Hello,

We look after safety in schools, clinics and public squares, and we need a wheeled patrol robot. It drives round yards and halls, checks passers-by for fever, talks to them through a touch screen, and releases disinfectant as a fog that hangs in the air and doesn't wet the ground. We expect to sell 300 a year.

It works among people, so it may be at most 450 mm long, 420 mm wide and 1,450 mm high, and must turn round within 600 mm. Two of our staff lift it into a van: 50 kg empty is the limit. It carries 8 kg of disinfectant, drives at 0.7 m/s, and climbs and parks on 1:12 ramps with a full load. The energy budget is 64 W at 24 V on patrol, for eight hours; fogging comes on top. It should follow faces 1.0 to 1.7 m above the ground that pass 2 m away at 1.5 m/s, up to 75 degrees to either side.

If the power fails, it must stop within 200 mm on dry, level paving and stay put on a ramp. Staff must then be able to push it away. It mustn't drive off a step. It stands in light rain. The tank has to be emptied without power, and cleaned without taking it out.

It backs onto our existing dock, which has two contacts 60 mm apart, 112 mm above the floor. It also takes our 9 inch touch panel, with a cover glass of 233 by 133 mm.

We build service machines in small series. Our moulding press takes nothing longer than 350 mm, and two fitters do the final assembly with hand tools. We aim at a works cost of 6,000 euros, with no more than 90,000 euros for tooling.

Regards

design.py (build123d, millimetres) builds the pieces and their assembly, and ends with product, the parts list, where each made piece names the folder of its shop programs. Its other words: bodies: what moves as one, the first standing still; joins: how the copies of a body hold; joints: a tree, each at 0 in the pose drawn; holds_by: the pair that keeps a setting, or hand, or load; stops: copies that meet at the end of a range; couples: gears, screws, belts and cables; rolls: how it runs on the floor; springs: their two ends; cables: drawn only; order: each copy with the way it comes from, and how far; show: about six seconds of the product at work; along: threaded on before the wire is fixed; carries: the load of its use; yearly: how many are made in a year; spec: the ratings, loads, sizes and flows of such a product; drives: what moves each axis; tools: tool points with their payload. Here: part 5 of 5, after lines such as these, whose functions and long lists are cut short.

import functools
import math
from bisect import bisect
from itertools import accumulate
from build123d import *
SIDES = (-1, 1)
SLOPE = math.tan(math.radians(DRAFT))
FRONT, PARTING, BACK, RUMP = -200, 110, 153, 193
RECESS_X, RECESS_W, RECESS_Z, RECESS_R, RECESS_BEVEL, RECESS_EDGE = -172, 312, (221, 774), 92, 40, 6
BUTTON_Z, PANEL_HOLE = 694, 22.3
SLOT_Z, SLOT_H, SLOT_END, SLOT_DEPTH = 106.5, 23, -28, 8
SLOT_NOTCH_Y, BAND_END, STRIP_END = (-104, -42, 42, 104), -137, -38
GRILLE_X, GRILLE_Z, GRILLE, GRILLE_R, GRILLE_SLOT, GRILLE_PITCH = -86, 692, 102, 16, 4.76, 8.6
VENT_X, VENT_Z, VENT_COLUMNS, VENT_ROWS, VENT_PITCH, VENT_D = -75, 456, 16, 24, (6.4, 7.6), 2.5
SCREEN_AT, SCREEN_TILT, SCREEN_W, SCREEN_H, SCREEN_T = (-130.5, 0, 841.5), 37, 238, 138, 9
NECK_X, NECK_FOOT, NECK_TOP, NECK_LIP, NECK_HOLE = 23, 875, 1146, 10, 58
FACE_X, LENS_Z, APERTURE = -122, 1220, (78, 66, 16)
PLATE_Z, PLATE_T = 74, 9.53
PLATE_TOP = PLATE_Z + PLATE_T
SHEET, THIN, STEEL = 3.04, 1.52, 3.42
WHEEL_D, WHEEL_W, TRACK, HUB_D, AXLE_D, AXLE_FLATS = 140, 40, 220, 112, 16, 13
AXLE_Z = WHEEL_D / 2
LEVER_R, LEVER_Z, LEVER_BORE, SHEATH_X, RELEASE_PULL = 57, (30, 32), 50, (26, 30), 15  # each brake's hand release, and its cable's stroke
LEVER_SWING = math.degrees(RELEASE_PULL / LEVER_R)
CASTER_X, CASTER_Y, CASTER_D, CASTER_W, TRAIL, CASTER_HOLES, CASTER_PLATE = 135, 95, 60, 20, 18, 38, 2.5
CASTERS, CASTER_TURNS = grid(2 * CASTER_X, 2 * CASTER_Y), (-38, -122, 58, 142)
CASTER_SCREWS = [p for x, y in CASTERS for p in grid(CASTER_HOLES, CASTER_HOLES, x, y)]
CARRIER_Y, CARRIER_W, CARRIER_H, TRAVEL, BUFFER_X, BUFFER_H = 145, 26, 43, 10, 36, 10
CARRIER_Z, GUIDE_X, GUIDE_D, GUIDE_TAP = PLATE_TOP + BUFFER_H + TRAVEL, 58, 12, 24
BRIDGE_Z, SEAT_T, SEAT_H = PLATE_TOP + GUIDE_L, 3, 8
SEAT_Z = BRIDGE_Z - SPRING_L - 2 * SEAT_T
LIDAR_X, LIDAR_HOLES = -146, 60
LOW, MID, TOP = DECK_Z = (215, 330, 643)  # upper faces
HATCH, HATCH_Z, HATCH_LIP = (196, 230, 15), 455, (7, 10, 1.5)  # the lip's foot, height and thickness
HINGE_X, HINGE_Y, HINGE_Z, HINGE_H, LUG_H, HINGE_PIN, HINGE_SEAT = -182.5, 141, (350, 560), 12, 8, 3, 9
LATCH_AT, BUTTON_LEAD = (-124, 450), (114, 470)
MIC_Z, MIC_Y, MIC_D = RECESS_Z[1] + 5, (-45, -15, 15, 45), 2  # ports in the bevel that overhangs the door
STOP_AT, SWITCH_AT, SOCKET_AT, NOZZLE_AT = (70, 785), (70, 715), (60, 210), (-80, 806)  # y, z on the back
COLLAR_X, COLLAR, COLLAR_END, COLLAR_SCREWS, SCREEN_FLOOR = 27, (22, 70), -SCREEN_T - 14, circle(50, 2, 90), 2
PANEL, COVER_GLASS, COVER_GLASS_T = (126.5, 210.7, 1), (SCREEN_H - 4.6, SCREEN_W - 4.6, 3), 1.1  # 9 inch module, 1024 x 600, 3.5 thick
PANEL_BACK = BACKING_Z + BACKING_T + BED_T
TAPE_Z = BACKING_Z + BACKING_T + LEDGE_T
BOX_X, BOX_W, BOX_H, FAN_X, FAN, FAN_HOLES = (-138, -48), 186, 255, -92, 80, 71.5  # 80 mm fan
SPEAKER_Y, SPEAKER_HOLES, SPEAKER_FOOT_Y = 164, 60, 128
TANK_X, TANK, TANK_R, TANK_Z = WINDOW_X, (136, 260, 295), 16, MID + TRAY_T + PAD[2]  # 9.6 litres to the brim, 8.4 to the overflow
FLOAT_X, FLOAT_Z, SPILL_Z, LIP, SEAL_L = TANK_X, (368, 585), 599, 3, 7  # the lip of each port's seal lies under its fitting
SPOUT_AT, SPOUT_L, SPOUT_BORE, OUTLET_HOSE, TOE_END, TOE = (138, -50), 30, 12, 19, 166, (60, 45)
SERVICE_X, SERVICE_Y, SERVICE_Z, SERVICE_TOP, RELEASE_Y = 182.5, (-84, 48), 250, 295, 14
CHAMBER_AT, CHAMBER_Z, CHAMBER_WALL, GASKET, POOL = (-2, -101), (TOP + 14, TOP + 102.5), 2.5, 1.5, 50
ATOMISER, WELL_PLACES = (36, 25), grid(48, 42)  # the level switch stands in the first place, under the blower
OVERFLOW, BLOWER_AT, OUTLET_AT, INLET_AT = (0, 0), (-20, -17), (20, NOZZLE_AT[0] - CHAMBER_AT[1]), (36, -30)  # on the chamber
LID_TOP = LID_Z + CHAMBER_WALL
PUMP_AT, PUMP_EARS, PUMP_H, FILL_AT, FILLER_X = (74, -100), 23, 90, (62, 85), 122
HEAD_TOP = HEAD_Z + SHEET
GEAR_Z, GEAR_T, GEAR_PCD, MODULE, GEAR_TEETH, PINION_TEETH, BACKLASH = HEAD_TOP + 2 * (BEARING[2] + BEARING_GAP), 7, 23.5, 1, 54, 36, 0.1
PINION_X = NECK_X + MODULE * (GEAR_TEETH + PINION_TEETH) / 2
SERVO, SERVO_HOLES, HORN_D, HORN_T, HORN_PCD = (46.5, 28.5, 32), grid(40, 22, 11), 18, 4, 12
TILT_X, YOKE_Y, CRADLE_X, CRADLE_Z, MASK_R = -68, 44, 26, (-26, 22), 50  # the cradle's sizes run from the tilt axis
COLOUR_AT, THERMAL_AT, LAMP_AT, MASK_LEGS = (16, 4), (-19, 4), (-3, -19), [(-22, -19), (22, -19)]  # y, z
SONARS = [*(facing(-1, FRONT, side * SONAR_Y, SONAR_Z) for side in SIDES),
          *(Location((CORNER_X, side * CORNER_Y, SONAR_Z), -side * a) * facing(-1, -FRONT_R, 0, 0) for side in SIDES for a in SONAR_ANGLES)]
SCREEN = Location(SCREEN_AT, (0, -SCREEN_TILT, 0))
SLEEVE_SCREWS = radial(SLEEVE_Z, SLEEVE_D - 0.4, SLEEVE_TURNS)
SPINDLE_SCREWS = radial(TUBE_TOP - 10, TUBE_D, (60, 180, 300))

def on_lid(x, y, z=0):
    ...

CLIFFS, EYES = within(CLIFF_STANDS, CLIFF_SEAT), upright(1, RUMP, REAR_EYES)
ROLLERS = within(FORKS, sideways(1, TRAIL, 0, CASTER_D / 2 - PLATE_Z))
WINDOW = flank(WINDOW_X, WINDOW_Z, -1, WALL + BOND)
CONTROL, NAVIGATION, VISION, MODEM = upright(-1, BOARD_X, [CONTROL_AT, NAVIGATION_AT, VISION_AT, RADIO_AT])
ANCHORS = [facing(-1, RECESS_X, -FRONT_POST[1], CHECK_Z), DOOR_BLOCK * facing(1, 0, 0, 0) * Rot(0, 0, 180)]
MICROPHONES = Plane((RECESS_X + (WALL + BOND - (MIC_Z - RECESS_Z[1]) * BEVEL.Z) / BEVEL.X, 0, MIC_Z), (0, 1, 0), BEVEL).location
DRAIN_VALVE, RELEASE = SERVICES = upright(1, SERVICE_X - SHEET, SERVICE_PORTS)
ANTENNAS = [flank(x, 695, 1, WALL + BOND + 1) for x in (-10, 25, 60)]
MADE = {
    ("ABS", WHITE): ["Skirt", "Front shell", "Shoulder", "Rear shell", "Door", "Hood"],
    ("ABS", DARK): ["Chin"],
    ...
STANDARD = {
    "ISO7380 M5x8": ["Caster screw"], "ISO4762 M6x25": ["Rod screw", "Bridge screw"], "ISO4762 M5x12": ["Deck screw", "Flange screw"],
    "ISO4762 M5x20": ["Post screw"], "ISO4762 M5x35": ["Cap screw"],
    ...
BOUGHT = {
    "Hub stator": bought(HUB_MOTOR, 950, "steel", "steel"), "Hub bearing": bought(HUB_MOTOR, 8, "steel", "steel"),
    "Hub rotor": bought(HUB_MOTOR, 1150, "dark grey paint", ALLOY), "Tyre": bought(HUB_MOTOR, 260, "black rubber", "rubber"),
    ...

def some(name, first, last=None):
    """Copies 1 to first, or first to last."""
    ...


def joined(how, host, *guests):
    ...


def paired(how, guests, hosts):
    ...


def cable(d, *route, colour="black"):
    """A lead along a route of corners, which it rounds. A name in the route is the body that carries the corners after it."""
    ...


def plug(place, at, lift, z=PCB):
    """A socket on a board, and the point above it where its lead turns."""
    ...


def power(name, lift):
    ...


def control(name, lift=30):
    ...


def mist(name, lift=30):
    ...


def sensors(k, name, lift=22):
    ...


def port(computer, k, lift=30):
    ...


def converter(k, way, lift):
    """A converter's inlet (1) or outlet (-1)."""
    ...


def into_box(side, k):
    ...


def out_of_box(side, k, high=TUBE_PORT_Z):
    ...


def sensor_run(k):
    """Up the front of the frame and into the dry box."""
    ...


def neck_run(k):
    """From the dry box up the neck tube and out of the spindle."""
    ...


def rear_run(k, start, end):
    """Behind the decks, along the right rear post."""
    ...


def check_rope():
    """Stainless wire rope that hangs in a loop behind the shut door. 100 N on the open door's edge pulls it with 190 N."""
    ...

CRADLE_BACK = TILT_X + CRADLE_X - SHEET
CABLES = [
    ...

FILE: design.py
    cable(4, *power("navigation", 52), (-10, -80, MID - 56), *into_box(0, 2), (-108, -34, 400), *port(NAVIGATION, 1, 32)[::-1], colour="red"),
    cable(4, *power("vision", 46), (-10, -86, MID - 62), *into_box(0, 4), (-112, 24, 430), *port(VISION, 3, 30)[::-1], colour="red"),
    cable(3, *converter(1, -1, 64), (-20, 0, MID - 30), *into_box(0, 1), *control("supply")[::-1], colour="red"),
    cable(3, (-64, -8, LOW + 31), (-64, -8, LOW + 46), *into_box(0, 0), *control("can", 24)[::-1]),
    cable(4, *power("sense", 56), *into_box(0, 3), *control("sense")[::-1]),
    cable(4, *power("safety", 62), *into_box(0, 6), *control("safety", 48)[::-1]),
    cable(3, (LIDAR_X + 18, 38, PLATE_TOP + 7), (LIDAR_X + 18, 50, PLATE_TOP + 7), *sensor_run(0), (-110, 20, 400), *port(NAVIGATION, 0, 38)[::-1]),
    *(cable(2, *plug(at, (0, 0), -10, -16), *([(-156, math.copysign(140, at.position.Y), 168)] if abs(at.position.Y) > 100 else []), *sensors(0, f"sonar {k}", 14 + 3 * k)[::-1])
      for k, at in enumerate(SONARS, 1)),
    *(cable(2, (STRIP_END + 24, side * 172, SLOT_Z), (-7, side * 172, SLOT_Z), (-7, side * 174, 184), (-150, side * 168, 184), (-170, side * 130, 182), *sensors(0, f"side {k}")[::-1])
      for k, side in enumerate(SIDES, 1)),
    cable(2, *sensors(0, "button", 32), (-163, 112, 190), (-163, 112, 440), (-152, *BUTTON_LEAD), (RECESS_X - 14, *BUTTON_LEAD), "door", (-188, 96, 500),
          (-190, 60, 600), (-192, 30, BUTTON_Z), (-192, 10, BUTTON_Z)),
    cable(4, *sensors(0, "trunk", 43), (-152, -100, 180), (-152, -100, 235), (-152, 95, 235), (-152, 95, 278), *into_box(1, 3), *control("front", 36)[::-1]),
    *(cable(2, *plug(at, (0, 0), -10, -16), *sensors(1, name)[::-1]) for at, name in zip(EYES, ("sonar 2", "sonar 1", "side 1"))),
    cable(4, *sensors(1, "trunk", 30), (160, -60, 180), (160, -60, 226), (160, 45, 226), (160, 45, 284), (-30, 24, 290), *into_box(1, 6), *control("rear", 44)[::-1]),
    *(cable(2, *((at * Pos(0, v, 7)).position for v in (6, 30)),
            *(sensor_run(k) if k < 3 else [(116, math.copysign(74, at.position.Y), z) for z in (160, 286)] + [(-30, 4 * k, 294), *into_box(1, k + 1)]),
            *control(f"cliff {k}", 40 + 3 * k)[::-1]) for k, at in enumerate(CLIFFS, 1)),
    cable(3, *control("host", 36), *port(NAVIGATION, 2, 22)[::-1]),
    cable(4, *port(NAVIGATION, 4, 46), *port(VISION, 7, 46)[::-1], colour="blue"),
    cable(2, *plug(MODEM, (0, -8), 36, 7), *port(NAVIGATION, 3, 27)[::-1]),
    cable(2, (FAN_X, -BOX_W / 2, VENT_Z), (FAN_X, -80, VENT_Z), (-112, -60, 415), *control("fan", 54)[::-1]),
    cable(2, *control("servos", 52), (-110, 50, 545), *neck_run(0), (84, 32, GEAR_Z + 55), (84, 32, HEAD_TOP + 14), (84, SERVO[1] / 2, HEAD_TOP + 14)),
    cable(4, *power("servos", 40), (-10, -74, MID - 66), *into_box(0, 5), (-124, -10, 420), (-118, 50, 540), *neck_run(3), (74, 36, GEAR_Z + 55), (74, 36, HEAD_TOP + 14),
          (74, SERVO[1] / 2, HEAD_TOP + 14), colour="red"),
    cable(3, "head", (84, -SERVO[1] / 2, HEAD_TOP + 14), (84, -37, HEAD_TOP + 14), (5, -37, HEAD_TOP + 14), (-12, -66, 1200), (TILT_X + SERVO[1] / 2, -66, 1200)),
    *(cable(3, *port(VISION, 4 * k - 4, 42 - 6 * k), (-104, 54 + 4 * k, 548), *neck_run(k), (-6, y, GEAR_Z + 62), (-10, y, LENS_Z + z), "cradle", (CRADLE_BACK + 14, y, LENS_Z + z),
            (CRADLE_BACK, y, LENS_Z + z), colour="blue") for k, (y, z) in enumerate((COLOUR_AT, THERMAL_AT), 1)),
    cable(1.5, "cradle", (TILT_X - 32, LAMP_AT[0], LENS_Z + LAMP_AT[1]), (CRADLE_BACK + 11, LAMP_AT[0], LENS_Z + LAMP_AT[1]),
          (CRADLE_BACK + 11, COLOUR_AT[0] - 5, LENS_Z + COLOUR_AT[1]), (CRADLE_BACK, COLOUR_AT[0] - 5, LENS_Z + COLOUR_AT[1])),
    cable(4, *port(VISION, 6, 38), (-108, -56, 540), *out_of_box(0, 3), *plug(SCREEN, (COLLAR_X, 0), -62, PANEL_BACK)[::-1], colour="blue"),
    cable(0.2, *((SCREEN * Pos(x, 0, TAPE_Z + 0.1)).position for x in (SCREEN_H / 2, PANEL[0] / 2))),  # flat, sealed in under the glass's tape
    *(cable(2, *port(VISION, 2 - k, 34), (-104, side * 62, 550), *out_of_box(k, 4), (GRILLE_X, side * (SPEAKER_Y - THIN - 29), GRILLE_Z)) for k, side in enumerate(SIDES)),
    cable(2, *port(VISION, 5, 26), (-98, -58, 552), *out_of_box(0, 2, MIC_Z), (-130, -50, MIC_Z + 2), (MICROPHONES * Pos(-50, 0, 3)).position),
    *(cable(1.5, *plug(MODEM, (8 * k - 8, 12), 56, 7), (-118, -58, 552), *out_of_box(0, (0, 1, 6)[k], 740 + 2 * k), (-40, 100, 740 + 2 * k), *plug(at, (0, 0), -20, 0)[::-1])
      for k, at in enumerate(ANTENNAS)),
    cable(3, *control("mist", 58), (-115, 62, 548), *out_of_box(1, 6, TOP + 37), *mist("control")[::-1]),
    cable(2, *mist("pump", 34), (62, 38, TOP + 40), (PUMP_AT[0], -40, TOP + 40), (PUMP_AT[0], PUMP_AT[1] + 16, TOP + 40)),
    cable(2, *mist("blower", 62), (-24, 10, LID_TOP + 8), on_lid(BLOWER_AT[0], BLOWER_AT[1] + 20, 5)),
    *(cable(1.5, *mist(name, 18), (-36 - 2 * k, 50, TOP + 20), (-36 - 2 * k, -30, TOP + 3), (-36 - 2 * k, CHAMBER_AT[1] + y, TOP + 3),
            (CHAMBER_AT[0] + x, CHAMBER_AT[1] + y, TOP + 3), (CHAMBER_AT[0] + x, CHAMBER_AT[1] + y, TOP + 8.7))
      for k, (name, (x, y)) in enumerate(zip(("level", "disc 1", "disc 2", "disc 3"), WELL_PLACES))),
    *(cable(2, *mist("floats", 34 + 3 * k), (40, 130, TOP + 40 + 3 * k), *rear_run(4 + k, TOP + 40 + 3 * k, z), (108, 138, z), (80, 138, z), (FLOAT_X + 13, 136, z))
      for k, z in enumerate(FLOAT_Z)),
    check_rope(),
]

# ================================================================ Order of assembly
UP, DOWN, FORE, AFT, LEFT, RIGHT = [0, 0, 1], [0, 0, -1], [-1, 0, 0], [1, 0, 0], [0, -1, 0], [0, 1, 0]


def put(way, travel, *names):
    return {"put": list(names), "from": [round(v, 5) for v in way], "travel": travel}


def group(name, first, *steps):
    return {"group": name, "steps": [{"put": [first]}, *steps]}


def normal(place):
    return Plane(place).z_dir


def drive_steps(k):
    def pair(name):
        return some(name, 2 * k - 1, 2 * k)
    return [
        group(f"drive {k}", f"Wheel carrier-{k}", put(UP, 60, *pair("Guide bush"), f"Spring seat-{k}"), put(UP, 40, f"Seat screw-{k}"),
              put(UP, 15, f"Bush ring-{4 * k - 3}", f"Bush ring-{4 * k - 1}"), put(DOWN, 15, f"Bush ring-{4 * k - 2}", f"Bush ring-{4 * k}"),
              put(DOWN, 90, *(f"{name}-{k}" for name in ("Hub stator", "Hub rotor", "Tyre", "Hub brake", "Brake lining", "Brake lever")), *pair("Hub bearing")),
              put(DOWN, 40, f"Axle cap-{k}"), put(DOWN, 40, *pair("Cap screw"))),
        # The rods stand loose in their pilot holes until the carrier is on them: it is the gauge while their screws are tightened.
        put(UP, 20, *pair("Guide rod")), put(UP, 170, f"@drive {k}"), put(DOWN, 25, *pair("Rod washer")), put(DOWN, 25, *pair("Rod screw")), put(UP, 60, f"Spring-{k}"),
        group(f"bridge {k}", f"Spring bridge-{k}", put(DOWN, 20, f"Spring seat-{k + 2}", *pair("Bump buffer")), put(DOWN, 25, f"Seat screw-{k + 2}")),
        put(UP, 60, f"@bridge {k}"), put(UP, 20, *some("Rod washer", 2 * k + 3, 2 * k + 4)), put(UP, 30, *pair("Bridge screw"))]


def cliff_steps(k, at):
    return [group(f"cliff {k}", f"Cliff bracket-{k}", put(normal(at), 20, f"Cliff sensor-{k}"), put(normal(at), 20, *some("Cliff screw", 2 * k - 1, 2 * k))),
            put(UP, 60, f"@cliff {k}"), put(UP, 60, *some("Cliff foot screw", 2 * k - 1, 2 * k))]


def deck_screws(level):
    return [put(AFT, 16, *some("Deck screw", 4 * level + 1, 4 * level + 2)), put(FORE, 16, *some("Deck screw", 4 * level + 3, 4 * level + 4))]


OVER_WHEELS = [k for k, at in enumerate(CASTER_SCREWS, 1) if any(math.dist(at, tuple(w.position)[:2]) < TRAIL for w in ROLLERS)]
ORDER = [
    {"put": ["Base plate-1"]},
    put(UP, 50, "Lidar-1", "Battery tray-1", *some("Rebound buffer", 4)), put(DOWN, 20, *some("Lidar screw", 4)),
    *(put(DOWN, 40, f"Caster plate-{k}", f"Caster fork-{k}", f"Caster wheel-{k}") for k in range(1, 5)),
    put(DOWN, 80, *(f"Caster screw-{k}" for k in range(1, 17) if k not in OVER_WHEELS)),
    *({"put": [f"Caster screw-{k}"], "path": [[0, 0, -8.5], [round(30 * v) for v in normal(at)], [0, 0, -70]]} for k, at in zip(OVER_WHEELS, ROLLERS)),
    put(DOWN, 20, *some("Skirt pillar", 6)), *(step for k, at in enumerate(CLIFFS, 1) for step in cliff_steps(k, at)),
    *(step for k in (1, 2) for step in (group(f"hoop {k}", f"Battery strap-{k}", put(DOWN, 110, f"Pad-{k}")), put(UP, 120, f"@hoop {k}"))),
    put(UP, 20, *some("Battery screw", 4)), *drive_steps(1), *drive_steps(2),
    put(UP, 50, *some("Front post", 2), *some("Rear post", 2)), put(DOWN, 22, *some("Post screw", 4)),

    group("lower deck", "Lower deck-1", put(DOWN, 15, *some("Standoff", 6), *some("Deck nut", 16)), put(FORE, 10, *some("Deck nut", 17, 18)),
          put(UP, 40, "Motor driver-1", "Converter 12 V-1", "Converter 5 V-1", "Converter 24 V-1", "Servo converter-1", *some("Contactor", 2), "Power board-1"),
          put(UP, 40, *some("Unit screw", 16), *some("Board screw", 6))),
    put(UP, 580, "@lower deck"), *deck_screws(0),
    group("dry box", "Dry box-1", put(AFT, 15, *some("Standoff", 11, 26)), put(LEFT, 30, "Fan-1"), put(RIGHT, 15, *some("Fan screw", 4)),
          put(FORE, 100, *some("Box pillar", 4)), put(AFT, 10, *some("Pillar nut", 4))),
    group("middle deck", "Middle deck-1", put(DOWN, 10, *some("Deck nut", 19, 22)), put(FORE, 10, *some("Deck nut", 23, 24)),
          put(UP, 30, "Drip tray-1"), put(UP, 30, "Tray drain-1", "Tray grommet-1"), put(UP, 20, *some("Pad", 3, 4)),
          put(DOWN, 30, "Drain clip-1"), put(DOWN, 20, "Drain hose-1"),
          put(UP, 30, "@dry box"), put(UP, 10, *some("Box screw", 4)), put(DOWN, 15, *some("Cable grommet", 2))),
    put(UP, 720, "@middle deck"), *deck_screws(1),
    put(FORE, 100, "Control board-1", "Navigation computer-1", "Vision computer-1", "Radio-1"), put(FORE, 100, *some("Board screw", 11, 26)),
    put(FORE, 30, "Box cover-1"), put(FORE, 20, *some("Box cover screw", 4)),
    group("sight glass", "Sight glass-1", put(DOWN, 20, "Glass elbow-1"), put(UP, 20, "Glass elbow-2")),
    group("tank", "Tank-1", put(AFT, 20, "Tank neck-1", "Tank cap-1", "Cap seal-1"),
          put(LEFT, 20, *some("Small tank seal", 2)), put(AFT, 20, "Large tank seal-4"), put(RIGHT, 20, *some("Large tank seal", 2)),
          put(UP, 20, *some("Small tank seal", 3, 4), "Large tank seal-3"),
          put(LEFT, 20, "@sight glass"), put(AFT, 20, "Overflow elbow-1"), put(RIGHT, 70, *some("Float switch", 2)), put(UP, 20, "Tank inlet-1"),
          put(DOWN, 30, "Overflow clip-1"), put(DOWN, 30, "Overflow hose-1")),
    put(UP, 720, "@tank"),
    group("outlet hose", "Outlet hose-1", put(DOWN, 20, "Outlet clip-1"), put(UP, 20, "Outlet clip-2")),
    group("service", "Service stay-1", put(FORE, 90, "Drain valve-1"), put(FORE, 90, "Release control-1", "Release knob-1"), put(AFT, 25, *some("Panel nut", 5, 6)),
          put(AFT, 25, *some("Service seal", 2)), put(UP, 70, "@outlet hose")),
    {"put": ["@service"], "path": [[0, 0, -25], [120, 0, 0]]}, put(AFT, 20, *some("Service screw", 2)),

    group("neck", "Neck flange-1", put(UP, 20, "Neck tube-1"), put(FORE, 15, "Neck grommet-1")),
    group("chamber", "Mist chamber-1", put(UP, 100, *some("Atomiser seal", 4)), put(UP, 100, *some("Atomiser", 3), "Level switch-1"), put(DOWN, 50, *some("Atomiser nut", 4))),
    group("top deck", "Top deck-1", put(DOWN, 15, *some("Standoff", 7, 10), *some("Clinch nut", 4), *some("Deck nut", 25, 38), *some("Cable grommet", 3, 4), "Tank pad-1"),
          put(FORE, 10, *some("Deck nut", 39, 42)), put(UP, 10, *some("Deck nut", 43, 44)), put(DOWN, 15, *some("Tank stop", 2))),
    put(UP, 130, "@top deck"), *deck_screws(2),
    put(UP, 40, "@neck"), put(UP, 20, *some("Flange screw", 4)),
    group("pump", "Pump-1", put(DOWN, 20, "Dip tube-1")), put(UP, 340, "@pump"), put(UP, 20, *some("Pump screw", 2)),
    group("stand", "Screen bracket-1", put(FORE, 10, *some("Deck nut", 45, 46))), put(UP, 110, "@stand"),
    put(UP, 110, "Mist board-1", *some("Speaker baffle", 2)),
    put(UP, 130, *some("Board screw", 7, 10), *some("Bracket screw", 4), *some("Baffle screw", 4)),
    put(UP, 100, *some("Speaker", 2)), put(LEFT, 15, *some("Speaker screw", 4)), put(RIGHT, 15, *some("Speaker screw", 5, 8)),
    put(UP, 15, *some("Chamber pillar", 4)), put(UP, 130, "@chamber"), put(UP, 20, "Chamber gasket-1"),
    put(UP, 20, "Chamber lid-1"), put(UP, 20, *some("Chamber screw", 4), "Blower-1"), put(UP, 25, *some("Blower screw", 4)),
    group("feed hose", "Feed hose-1", put(DOWN, 15, *some("Small clip", 2))), put(UP, 30, "@feed hose"),
    put(FORE, 15, *some("Front pillar", 6)), put(AFT, 15, *some("Rear pillar", 2), *some("Long pillar", 2)),
    group("fill hose", "Fill hose-1", put(DOWN, 20, "Fill clip-1"), put(UP, 20, "Fill clip-2")),
    {"put": ["@fill hose"], "path": [[0, 0, 32], [120, 0, 0]]},
    group("top cover", "Top cover-1", put(UP, 60, "Filler-1", "Filler cap-1"), put(UP, 30, "Crown seal-1")), put(UP, 340, "@top cover"),
    *(put(normal(at), 12, f"Sleeve screw-{k}") for k, at in enumerate(SLEEVE_SCREWS, 1)),
    group("mist hose", "Mist hose-1", put(DOWN, 20, "Mist clip-1"), put(AFT, 20, "Mist clip-2")),
    {"put": ["@mist hose"], "path": [[0, 0, 24], [0, 8, 0], [180, 0, 0]]},
    group("nozzle", "Nozzle stay-1", put(AFT, 30, "Nozzle-1"), put(AFT, 20, "Nozzle seal-1")), put(AFT, 70, "@nozzle"), put(AFT, 20, *some("Stay screw", 2)),

    put(UP, 40, "Spindle-1"), *(put(normal(at), 15, f"Spindle screw-{k}") for k, at in enumerate(SPINDLE_SCREWS, 1)),
    put(UP, 380, "Neck pad-1"), put(UP, 380, "Neck cover-1"), put(UP, 60, "Neck keeper-1"), put(UP, 20, *some("Keeper screw", 3)),
    group("cradle", "Cradle-1", put(AFT, 15, "Lead grommet-1")),
    group("chin", "Chin-1", put(UP, 130, *some("Chin spacer", 6)), put(UP, 20, *some("Insert", 9, 10)), put(AFT, 30, "Face shroud-1")),
    group("head", "Pan hub-1", put(DOWN, 40, "Pan bearing outer-2", "Pan bearing inner-2"), put(DOWN, 30, "Outer spacer-1", "Inner spacer-1"),
          put(DOWN, 20, "Pan bearing outer-1", "Pan bearing inner-1"), put(DOWN, 15, *some("Hub dowel", 2)),
          put(DOWN, 20, "Head plate-1"), put(DOWN, 20, *some("Hub screw", 4)),
          put(DOWN, 10, "Stop nut-1"), put(DOWN, 20, "Stop screw-1"), put(UP, 15, "Stop nut-2"),
          put(UP, 40, "Servo-1", "Servo horn-1"), put(UP, 45, *some("Servo screw", 4)),
          put(RIGHT, 15, "Tilt bearing outer-1", "Tilt bearing inner-1"), put(LEFT, 20, "Servo-2", "Servo horn-2"), put(LEFT, 45, *some("Servo screw", 5, 8)),
          put(UP, 60, "@cradle"), put(RIGHT, 10, *some("Horn screw", 4)), put(RIGHT, 20, "Tilt axle-1"), put(LEFT, 10, "Axle nut-1"),
          put(FORE, 60, "Colour camera-1", "Thermal camera-1"), put(AFT, 12, *some("Camera screw", 4)),
          put(FORE, 90, "Lens mask-1"), put(AFT, 12, *some("Mask screw", 2)), put(FORE, 20, "Lamp-1"),
          put(DOWN, 130, "@chin"), put(UP, 90, *some("Chin screw", 2)), put([-1.5 * SLOPE, 0, 1], 60, "Face shroud-2")),
    put(UP, 120, "@head"),
    put(UP, 30, "Inner spacer-2"), put(UP, 20, "Pan gear-1"), put(UP, 20, *some("Gear screw", 3)), put(UP, 20, "Pinion-1"), put(UP, 20, *some("Pinion screw", 4)),
    group("hood", "Hood-1", put(DOWN, 170, "Front rib-1", "Rear rib-1"), put(DOWN, 30, *some("Insert", 11, 14))),
    put(UP, 170, "@hood"), put(DOWN, 35, *some("Hood screw", 4)),

    *(group(f"hinge {k}", f"Hinge foot-{k}", put(UP, 20, f"Hinge pin-{k}")) for k in (1, 2)),
    group("liner", "Slot ledge-1", put(UP, 20, "Lidar band-1", *some("Slot strip", 2), *some("Slot strut", 2), *some("Side sensor", 2)), put(UP, 20, "Slot ledge-2")),
    group("front", "Front shell-1", put(AFT, 330, "@liner"), put(RIGHT, 30, "Window frame-1", "Filter-1"), put(LEFT, 30, "Filter-2"),
          put(normal(WINDOW), 20, "Window pane-1"), put(normal(WINDOW), 20, *some("Window screw", 6)),
          *(put(normal(at), 30, f"Sonar-{k}") for k, at in enumerate(SONARS, 1)),
          put(FORE, 40, "Latch-1"), put(AFT, 20, *some("Latch screw", 2)), put(FORE, 50, "@hinge 1"), put(FORE, 50, "@hinge 2"), put(AFT, 20, *some("Hinge screw", 4)),
          put(AFT, 30, *some("Shell block", 4), "Sensor board-1"), put(AFT, 15, *some("Insert", 4)),
          put(UP, 20, "Waist lap-1"), put(UP, 20, "Waist seal-1"), put(FORE, 40, "Hatch lip-1", "Button grommet-1")),
    put(FORE, 330, "@front"), put(AFT, 40, *some("Block screw", 4)), put(FORE, 40, "Cord anchor-1"), put(FORE, 40, *some("Cover screw", 4)),
    group("shoulder", "Shoulder-1", put(AFT, 30, *some("Shell block", 5, 8), "Microphones-1"), put(AFT, 15, *some("Insert", 5, 8)), put(LEFT, 30, *some("Antenna", 3))),
    {"put": ["@shoulder"], "path": [[0, 0, 80], [-340, 0, 0]]}, put(AFT, 40, *some("Block screw", 5, 8)), put(FORE, 40, *some("Cover screw", 5, 6)),
    group("backing", "Screen backing-1", put(normal(SCREEN), 30, *some("Screen stud", 2))),
    group("screen", "Screen housing-1", put(normal(SCREEN), 40, "@backing"), put(-normal(SCREEN), 30, "Collar seal-1"), put(-normal(SCREEN), 20, "Screen foot-1"),
          put(-normal(SCREEN), 15, *some("Stud nut", 2)), put(normal(SCREEN), 20, "Screen bed-1"), put(normal(SCREEN), 20, "Screen ledge-1"),
          put(normal(SCREEN), 20, "Glass tape-1"), put(normal(SCREEN), 20, "Screen-1", "Screen camera-1")),
    put(UP, 80, "@screen"), put(AFT, 280, *some("Stand screw", 2)),
    put(AFT, 300, "Battery-1"),
    group("contacts", "Dock block-1", put(AFT, 40, *some("Dock contact", 2)), put(FORE, 15, *some("Contact nut", 2))),
    group("dock", "Dock bracket-1", put(AFT, 40, "@contacts"), put(FORE, 20, *some("Dock screw", 2))),
    put(AFT, 100, "@dock"), put(UP, 15, *some("Dock foot screw", 2)),
    group("rear", "Rear shell-1", put(AFT, 50, "Power switch-1", "Stop button-1", "Charge socket-1", *some("Sonar", 7, 8), "Beacon receiver-1"),
          put(FORE, 50, *some("Panel nut", 2, 4), "Sensor board-2", *some("Seam seal", 2))),
    put(AFT, 110, "@rear"), put(AFT, 20, *some("Cover screw", 7, 10)),
    group("door", "Door-1", put(FORE, 30, "Push button-1"), put(AFT, 30, "Panel nut-1", "Strike-1", "Anchor block-1", *some("Door lug", 2)),
          put(normal(ANCHORS[1]), 20, "Insert-15"), put(normal(ANCHORS[1]), 20, "Cord anchor-2"), put(normal(ANCHORS[1]), 20, "Anchor screw-1")),
    {"put": ["@door"], "turn": {"at": [HINGE_X, HINGE_Y, HATCH_Z], "axis": DOWN, "angle": 70}, "path": [[0, 0, 16], [-30, 84, 0]]},
    {"put": some("Hinge clip", 2), "path": [[5, 0, 0], [0, 11, 0], [-30, 25, 0]]},
    group("skirt", "Skirt-1", put(UP, 20, "Skirt seal-1")), put(DOWN, 100, "@skirt"), put(DOWN, 20, *some("Cover screw", 11, 16)),
]

HANDS = list(enumerate(zip(SIDES, ("left", "right")), 1))
CORNERS = list(enumerate(("front left", "front right", "rear left", "rear right"), 1))
AHEAD = {f"{corner} swivel": -turn for (_, corner), turn in zip(CORNERS, CASTER_TURNS)}


def driven(mm):
    """The robot rolls ahead, and the casters' wheels with it."""
    return {"roll": mm, **{f"{corner} caster": -round(360 * mm / (math.pi * CASTER_D)) for _, corner in CORNERS}}


product = {
    "name": "Patrol, screening and misting robot",
    "yearly": 300,
    "pieces": {
        **{name: {"folder": name.lower().replace(" ", "_"), "material": material, "finish": finish} for (material, finish), names in MADE.items() for name in names},
        **{name: {"bought": standard} for standard, names in STANDARD.items() for name in names},
        **BOUGHT},
    "bodies": {
        "chassis": ["Base plate-1"],
        **{f"{hand} carrier": [*(f"{name}-{k}" for name in ("Wheel carrier", "Axle cap", "Hub stator", "Hub brake", "Spring seat", "Seat screw")), *some("Bush ring", 4 * k - 3, 4 * k),
                               *(c for name in ("Guide bush", "Cap screw", "Hub bearing") for c in some(name, 2 * k - 1, 2 * k))] for k, (_, hand) in HANDS},
        **{f"{hand} wheel": [f"Hub rotor-{k}", f"Tyre-{k}", f"Brake lining-{k}"] for k, (_, hand) in HANDS},
        **{f"{hand} lever": [f"Brake lever-{k}"] for k, (_, hand) in HANDS},
        "knob": ["Release knob-1"],
        **{f"{corner} fork": [f"Caster fork-{k}"] for k, corner in CORNERS},
        **{f"{corner} roller": [f"Caster wheel-{k}"] for k, corner in CORNERS},
        "door": ["Door-1", *some("Door lug", 2), "Strike-1", "Anchor block-1", "Insert-15", "Cord anchor-2", "Anchor screw-1", "Push button-1", "Panel nut-1"],
        "head": ["Head plate-1", "Pan hub-1", *some("Hub screw", 4), *some("Pan bearing outer", 2), "Outer spacer-1", *some("Servo", 2), *some("Servo screw", 8),
                 "Tilt bearing outer-1", "Chin-1", *some("Chin spacer", 6), "Hood-1", "Front rib-1", "Rear rib-1", *some("Insert", 9, 14), *some("Hood screw", 4),
                 "Stop screw-1", *some("Stop nut", 2), *some("Chin screw", 2), *some("Face shroud", 2), *some("Hub dowel", 2)],
        "pinion": ["Servo horn-1", "Pinion-1", *some("Pinion screw", 4)],
        "cradle": ["Cradle-1", "Servo horn-2", *some("Horn screw", 4), "Tilt bearing inner-1", "Tilt axle-1", "Axle nut-1", "Colour camera-1", "Thermal camera-1",
                   *some("Camera screw", 4), "Lead grommet-1", "Lens mask-1", *some("Mask screw", 2), "Lamp-1"]},
    "joins": [
        *paired("clamp", some("Axle cap", 2), some("Hub stator", 2)), *paired("snap", some("Bush ring", 8), sorted(2 * some("Guide bush", 4))),
        *joined("press", "Lower deck-1", *some("Standoff", 6), *some("Deck nut", 18)), *joined("press", "Middle deck-1", *some("Cable grommet", 2), *some("Deck nut", 19, 24)),
        *joined("press", "Top deck-1", *some("Standoff", 7, 10), *some("Cable grommet", 3, 4), *some("Clinch nut", 4), *some("Deck nut", 25, 44)),
        *joined("press", "Dry box-1", *some("Standoff", 11, 26)), *joined("press", "Screen bracket-1", *some("Deck nut", 45, 46)),
        *joined("press", "Screen backing-1", *some("Screen stud", 2)),
        *paired("glue", some("Pad", 4), [*some("Battery strap", 2), "Drip tray-1", "Drip tray-1"]), ["Tank pad-1", "Top deck-1", "glue"], ["Drip tray-1", "Middle deck-1", "glue"],
        ["Neck grommet-1", "Neck tube-1", "press"], ["Lead grommet-1", "Cradle-1", "press"],
        ["Button grommet-1", "Front shell-1", "press"], ["Tray grommet-1", "Drip tray-1", "press"],
        *joined("press", "Tank-1", *some("Small tank seal", 4), *some("Large tank seal", 4)),
        *paired("press", [*some("Glass elbow", 2), *some("Float switch", 2), "Tank inlet-1", "Overflow elbow-1"], some("Small tank seal", 2) + some("Large tank seal", 4)),
        *joined("press", "Sight glass-1", *some("Glass elbow", 2)), ["Dip tube-1", "Pump-1", "press"],  # push-in fittings, with a collet and an O-ring
        ["Tray drain-1", "Drip tray-1", "glue"], ["Tank neck-1", "Tank-1", "weld"],
        # The hoses are stretched over their barbs
        *paired("press", ["Drain hose-1", "Overflow hose-1", "Feed hose-1", "Feed hose-1", "Fill hose-1", "Fill hose-1", "Mist hose-1", "Mist hose-1"],
                ["Tray drain-1", "Overflow elbow-1", "Pump-1", "Chamber lid-1", "Tank inlet-1", "Filler-1", "Chamber lid-1", "Nozzle-1"]),
        ["Drain clip-1", "Drain hose-1", "clamp"], ["Overflow clip-1", "Overflow hose-1", "clamp"], *joined("clamp", "Feed hose-1", *some("Small clip", 2)),
        *joined("clamp", "Fill hose-1", *some("Fill clip", 2)), *joined("clamp", "Mist hose-1", *some("Mist clip", 2)),
        *joined("press", "Outlet hose-1", "Tank-1", "Drain valve-1"), *joined("clamp", "Outlet hose-1", *some("Outlet clip", 2)),
        *joined("glue", "Front shell-1", "Waist lap-1", "Waist seal-1", "Hatch lip-1"), ["Skirt seal-1", "Skirt-1", "glue"],
        *joined("glue", "Service stay-1", *some("Service seal", 2)),
        *joined("glue", "Screen ledge-1", "Screen housing-1", "Screen backing-1", "Glass tape-1"), ["Screen-1", "Glass tape-1", "glue"],
        *joined("glue", "Front shell-1", *some("Shell block", 4), *some("Slot ledge", 2), "Window frame-1", *some("Filter", 2)),
        *joined("glue", "Front shell-1", *some("Sonar", 6), "Sensor board-1"),
        *(j for ledge in some("Slot ledge", 2) for j in joined("glue", ledge, "Lidar band-1", *some("Slot strip", 2), *some("Slot strut", 2), *some("Side sensor", 2))),
        *joined("glue", "Shoulder-1", *some("Shell block", 5, 8), "Microphones-1", *some("Antenna", 3)),
        *joined("glue", "Rear shell-1", *some("Sonar", 7, 8), "Beacon receiver-1", "Sensor board-2", *some("Seam seal", 2)),
        *joined("glue", "Nozzle-1", "Nozzle stay-1", "Nozzle seal-1"), *joined("glue", "Chin-1", *some("Chin spacer", 6), *some("Face shroud", 2)),
        *joined("glue", "Door-1", *some("Door lug", 2), "Strike-1", "Anchor block-1"), *paired("press", some("Hinge pin", 2), some("Hinge foot", 2)),
        *paired("snap", some("Hinge clip", 2), some("Hinge pin", 2)),
        *joined("glue", "Screen housing-1", "Screen backing-1", "Screen camera-1", "Collar seal-1"), *joined("glue", "Screen bed-1", "Screen-1", "Screen backing-1"),
        *joined("glue", "Top cover-1", "Filler-1", "Neck pad-1", "Crown seal-1"),
        # The knurled inserts are melted in
        *paired("press", some("Insert", 15), [*some("Shell block", 8), *some("Chin spacer", 5, 6), *2 * ["Front rib-1"], *2 * ["Rear rib-1"], "Anchor block-1"]),

        ["Neck tube-1", "Neck flange-1", "weld"],  # TIG fillet
        *joined("press", "Pan hub-1", *some("Pan bearing outer", 2), *some("Hub dowel", 2)), ["Tilt bearing outer-1", "Head plate-1", "press"],
        *joined("glue", "Hood-1", "Front rib-1", "Rear rib-1"), ["Lamp-1", "Lens mask-1", "glue"]],
    "joints": [
        *({"name": f"{hand} suspension", "type": "slide", "on": "chassis", "moves": f"{hand} carrier", "at": [0, side * CARRIER_Y, CARRIER_Z + CARRIER_H / 2], "axis": UP,
           "range": [-TRAVEL, TRAVEL]} for _, (side, hand) in HANDS),
        *({"name": f"{hand} wheel", "type": "hinge", "on": f"{hand} carrier", "moves": f"{hand} wheel", "at": [0, side * TRACK / 2, AXLE_Z], "axis": LEFT} for _, (side, hand) in HANDS),
        *({"name": f"{corner} swivel", "type": "hinge", "on": "chassis", "moves": f"{corner} fork", "at": [*CASTERS[k - 1], PLATE_Z - 9], "axis": UP} for k, corner in CORNERS),
        *({"name": f"{corner} caster", "type": "hinge", "on": f"{corner} fork", "moves": f"{corner} roller", "at": ROLLERS[k - 1].position,
           "axis": normal(ROLLERS[k - 1])} for k, corner in CORNERS),
        {"name": "brake release", "type": "slide", "on": "chassis", "moves": "knob", "at": (RELEASE * Pos(0, 0, -5)).position, "axis": AFT, "range": [0, RELEASE_PULL],
         "holds_by": ["Release knob-1", "Release control-1"]},
        *({"name": f"{hand} release", "type": "hinge", "on": f"{hand} carrier", "moves": f"{hand} lever", "at": [0, side * (TRACK - sum(LEVER_Z)) / 2, AXLE_Z],
           "axis": RIGHT} for _, (side, hand) in HANDS),
        {"name": "pan", "type": "hinge", "on": "chassis", "moves": "head", "at": [NECK_X, 0, HEAD_TOP + 12], "axis": UP, "range": [-90, 90]},
        {"name": "pan pinion", "type": "hinge", "on": "head", "moves": "pinion", "at": [PINION_X, 0, GEAR_Z - 6], "axis": UP},
        {"name": "tilt", "type": "hinge", "on": "head", "moves": "cradle", "at": [TILT_X, 0, LENS_Z], "axis": RIGHT, "range": [-15, 15]},
        # Shut, the latch's magnet holds the door; a push of 3 mm past 0 frees it
        {"name": "door", "type": "hinge", "on": "chassis", "moves": "door", "at": [HINGE_X, HINGE_Y, HATCH_Z], "axis": DOWN, "range": [0, 90], "holds_by": "hand"}],
    "stops": [
        *({"joint": f"{hand} suspension", "at": way * TRAVEL, "between": [f"Wheel carrier-{k}", f"{name} buffer-{2 * k}"]}
          for k, (_, hand) in HANDS for way, name in ((-1, "Rebound"), (1, "Bump"))),
        *({"joint": "pan", "at": way * 90, "between": ["Stop screw-1", "Neck keeper-1"]} for way in SIDES),
        *({"joint": "brake release", "at": end, "between": ["Release knob-1", "Release control-1"]} for end in (0, RELEASE_PULL)),
        {"joint": "door", "at": 0, "between": ["Strike-1", "Latch-1"]},
        {"joint": "door", "at": 90, "between": ["Door-1", "Hinge foot-1"]}],  # the check rope is taut just before, and takes the load
    "couples": [{"follows": "pan pinion", "drive": "pan", "ratio": GEAR_TEETH / PINION_TEETH, "between": ["Pinion-1", "Pan gear-1"]},
                *({"follows": f"{hand} release", "drive": "brake release", "ratio": LEVER_SWING / RELEASE_PULL, "cable": True} for _, (_, hand) in HANDS)],
    "springs": [{"copy": f"Spring-{k}", "from": [f"{hand} carrier", [0, side * CARRIER_Y, SEAT_Z + SEAT_T]], "to": ["chassis", [0, side * CARRIER_Y, BRIDGE_Z - SEAT_T]]}
                for k, (side, hand) in HANDS],
    "drives": [
        # 0.7 m/s. Without power the brakes give 91 N: on a floor of friction 0.4 they stop the full robot in 130 and hold it on nearly 11 degrees.
        *({"joint": f"{hand} wheel", "by": [f"Hub stator-{k}", f"Hub rotor-{k}"], "rated": 3, "peak": 8, "speed": 573, "brake": True} for k, (_, hand) in HANDS),
        {"joint": "pan", "by": ["Servo-1", "Servo horn-1"], "rated": 1, "peak": 4, "speed": 60},
        {"joint": "tilt", "by": ["Servo-2", "Servo horn-2"], "rated": 0.7, "peak": 3, "speed": 30}],
    "rolls": {"along": FORE, "wheels": [[f"{hand} wheel", f"Tyre-{k}"] for k, (_, hand) in HANDS]},
    "tools": [{"on": "Tank-1", "at": [TANK_X, 0, TANK_Z + TANK[2] / 2], "payload_kg": 8}],
    "carries": [{"on": ["Drip tray-1"], "newtons": 80}],
    "cables": CABLES,
    "order": ORDER,
    "show": [{"move": AHEAD, "seconds": 0.5}, {"move": driven(500), "seconds": 1.5},
             {"move": {"pan": 55, "tilt": 14}, "seconds": 1}, {"move": {"pan": -55, "tilt": -12}, "seconds": 2},
             {"light": True, "seconds": 0.4}, {"move": {"pan": 0, "tilt": 0, **driven(900)}, "seconds": 1.3},
             {"move": {"door": 80}, "seconds": 0.8}, {"move": {"door": 0}, "seconds": 0.7}],
    "spec": {"size": [400, 370, 1300], "grams": 40000,
             "volts": 24, "watts": 64, "run_hours": 8,  # on patrol, with the brakes lifted; misting takes 50 W more
             "flows": [{"of": "water", "bar": 0.2, "in": [*PUMP_AT, TANK_Z + 28], "out": on_lid(*INLET_AT), "bore": 4},
                       {"of": "water", "bar": 0.03, "in": [*SPOUT_AT, TANK_Z - 5], "out": [SERVICE_X + 8, SPOUT_AT[1], SERVICE_Z], "bore": 10},
                       {"of": "air", "bar": 0, "in": on_lid(*OUTLET_AT), "out": [BACK, *NOZZLE_AT], "bore": 24}]},
}
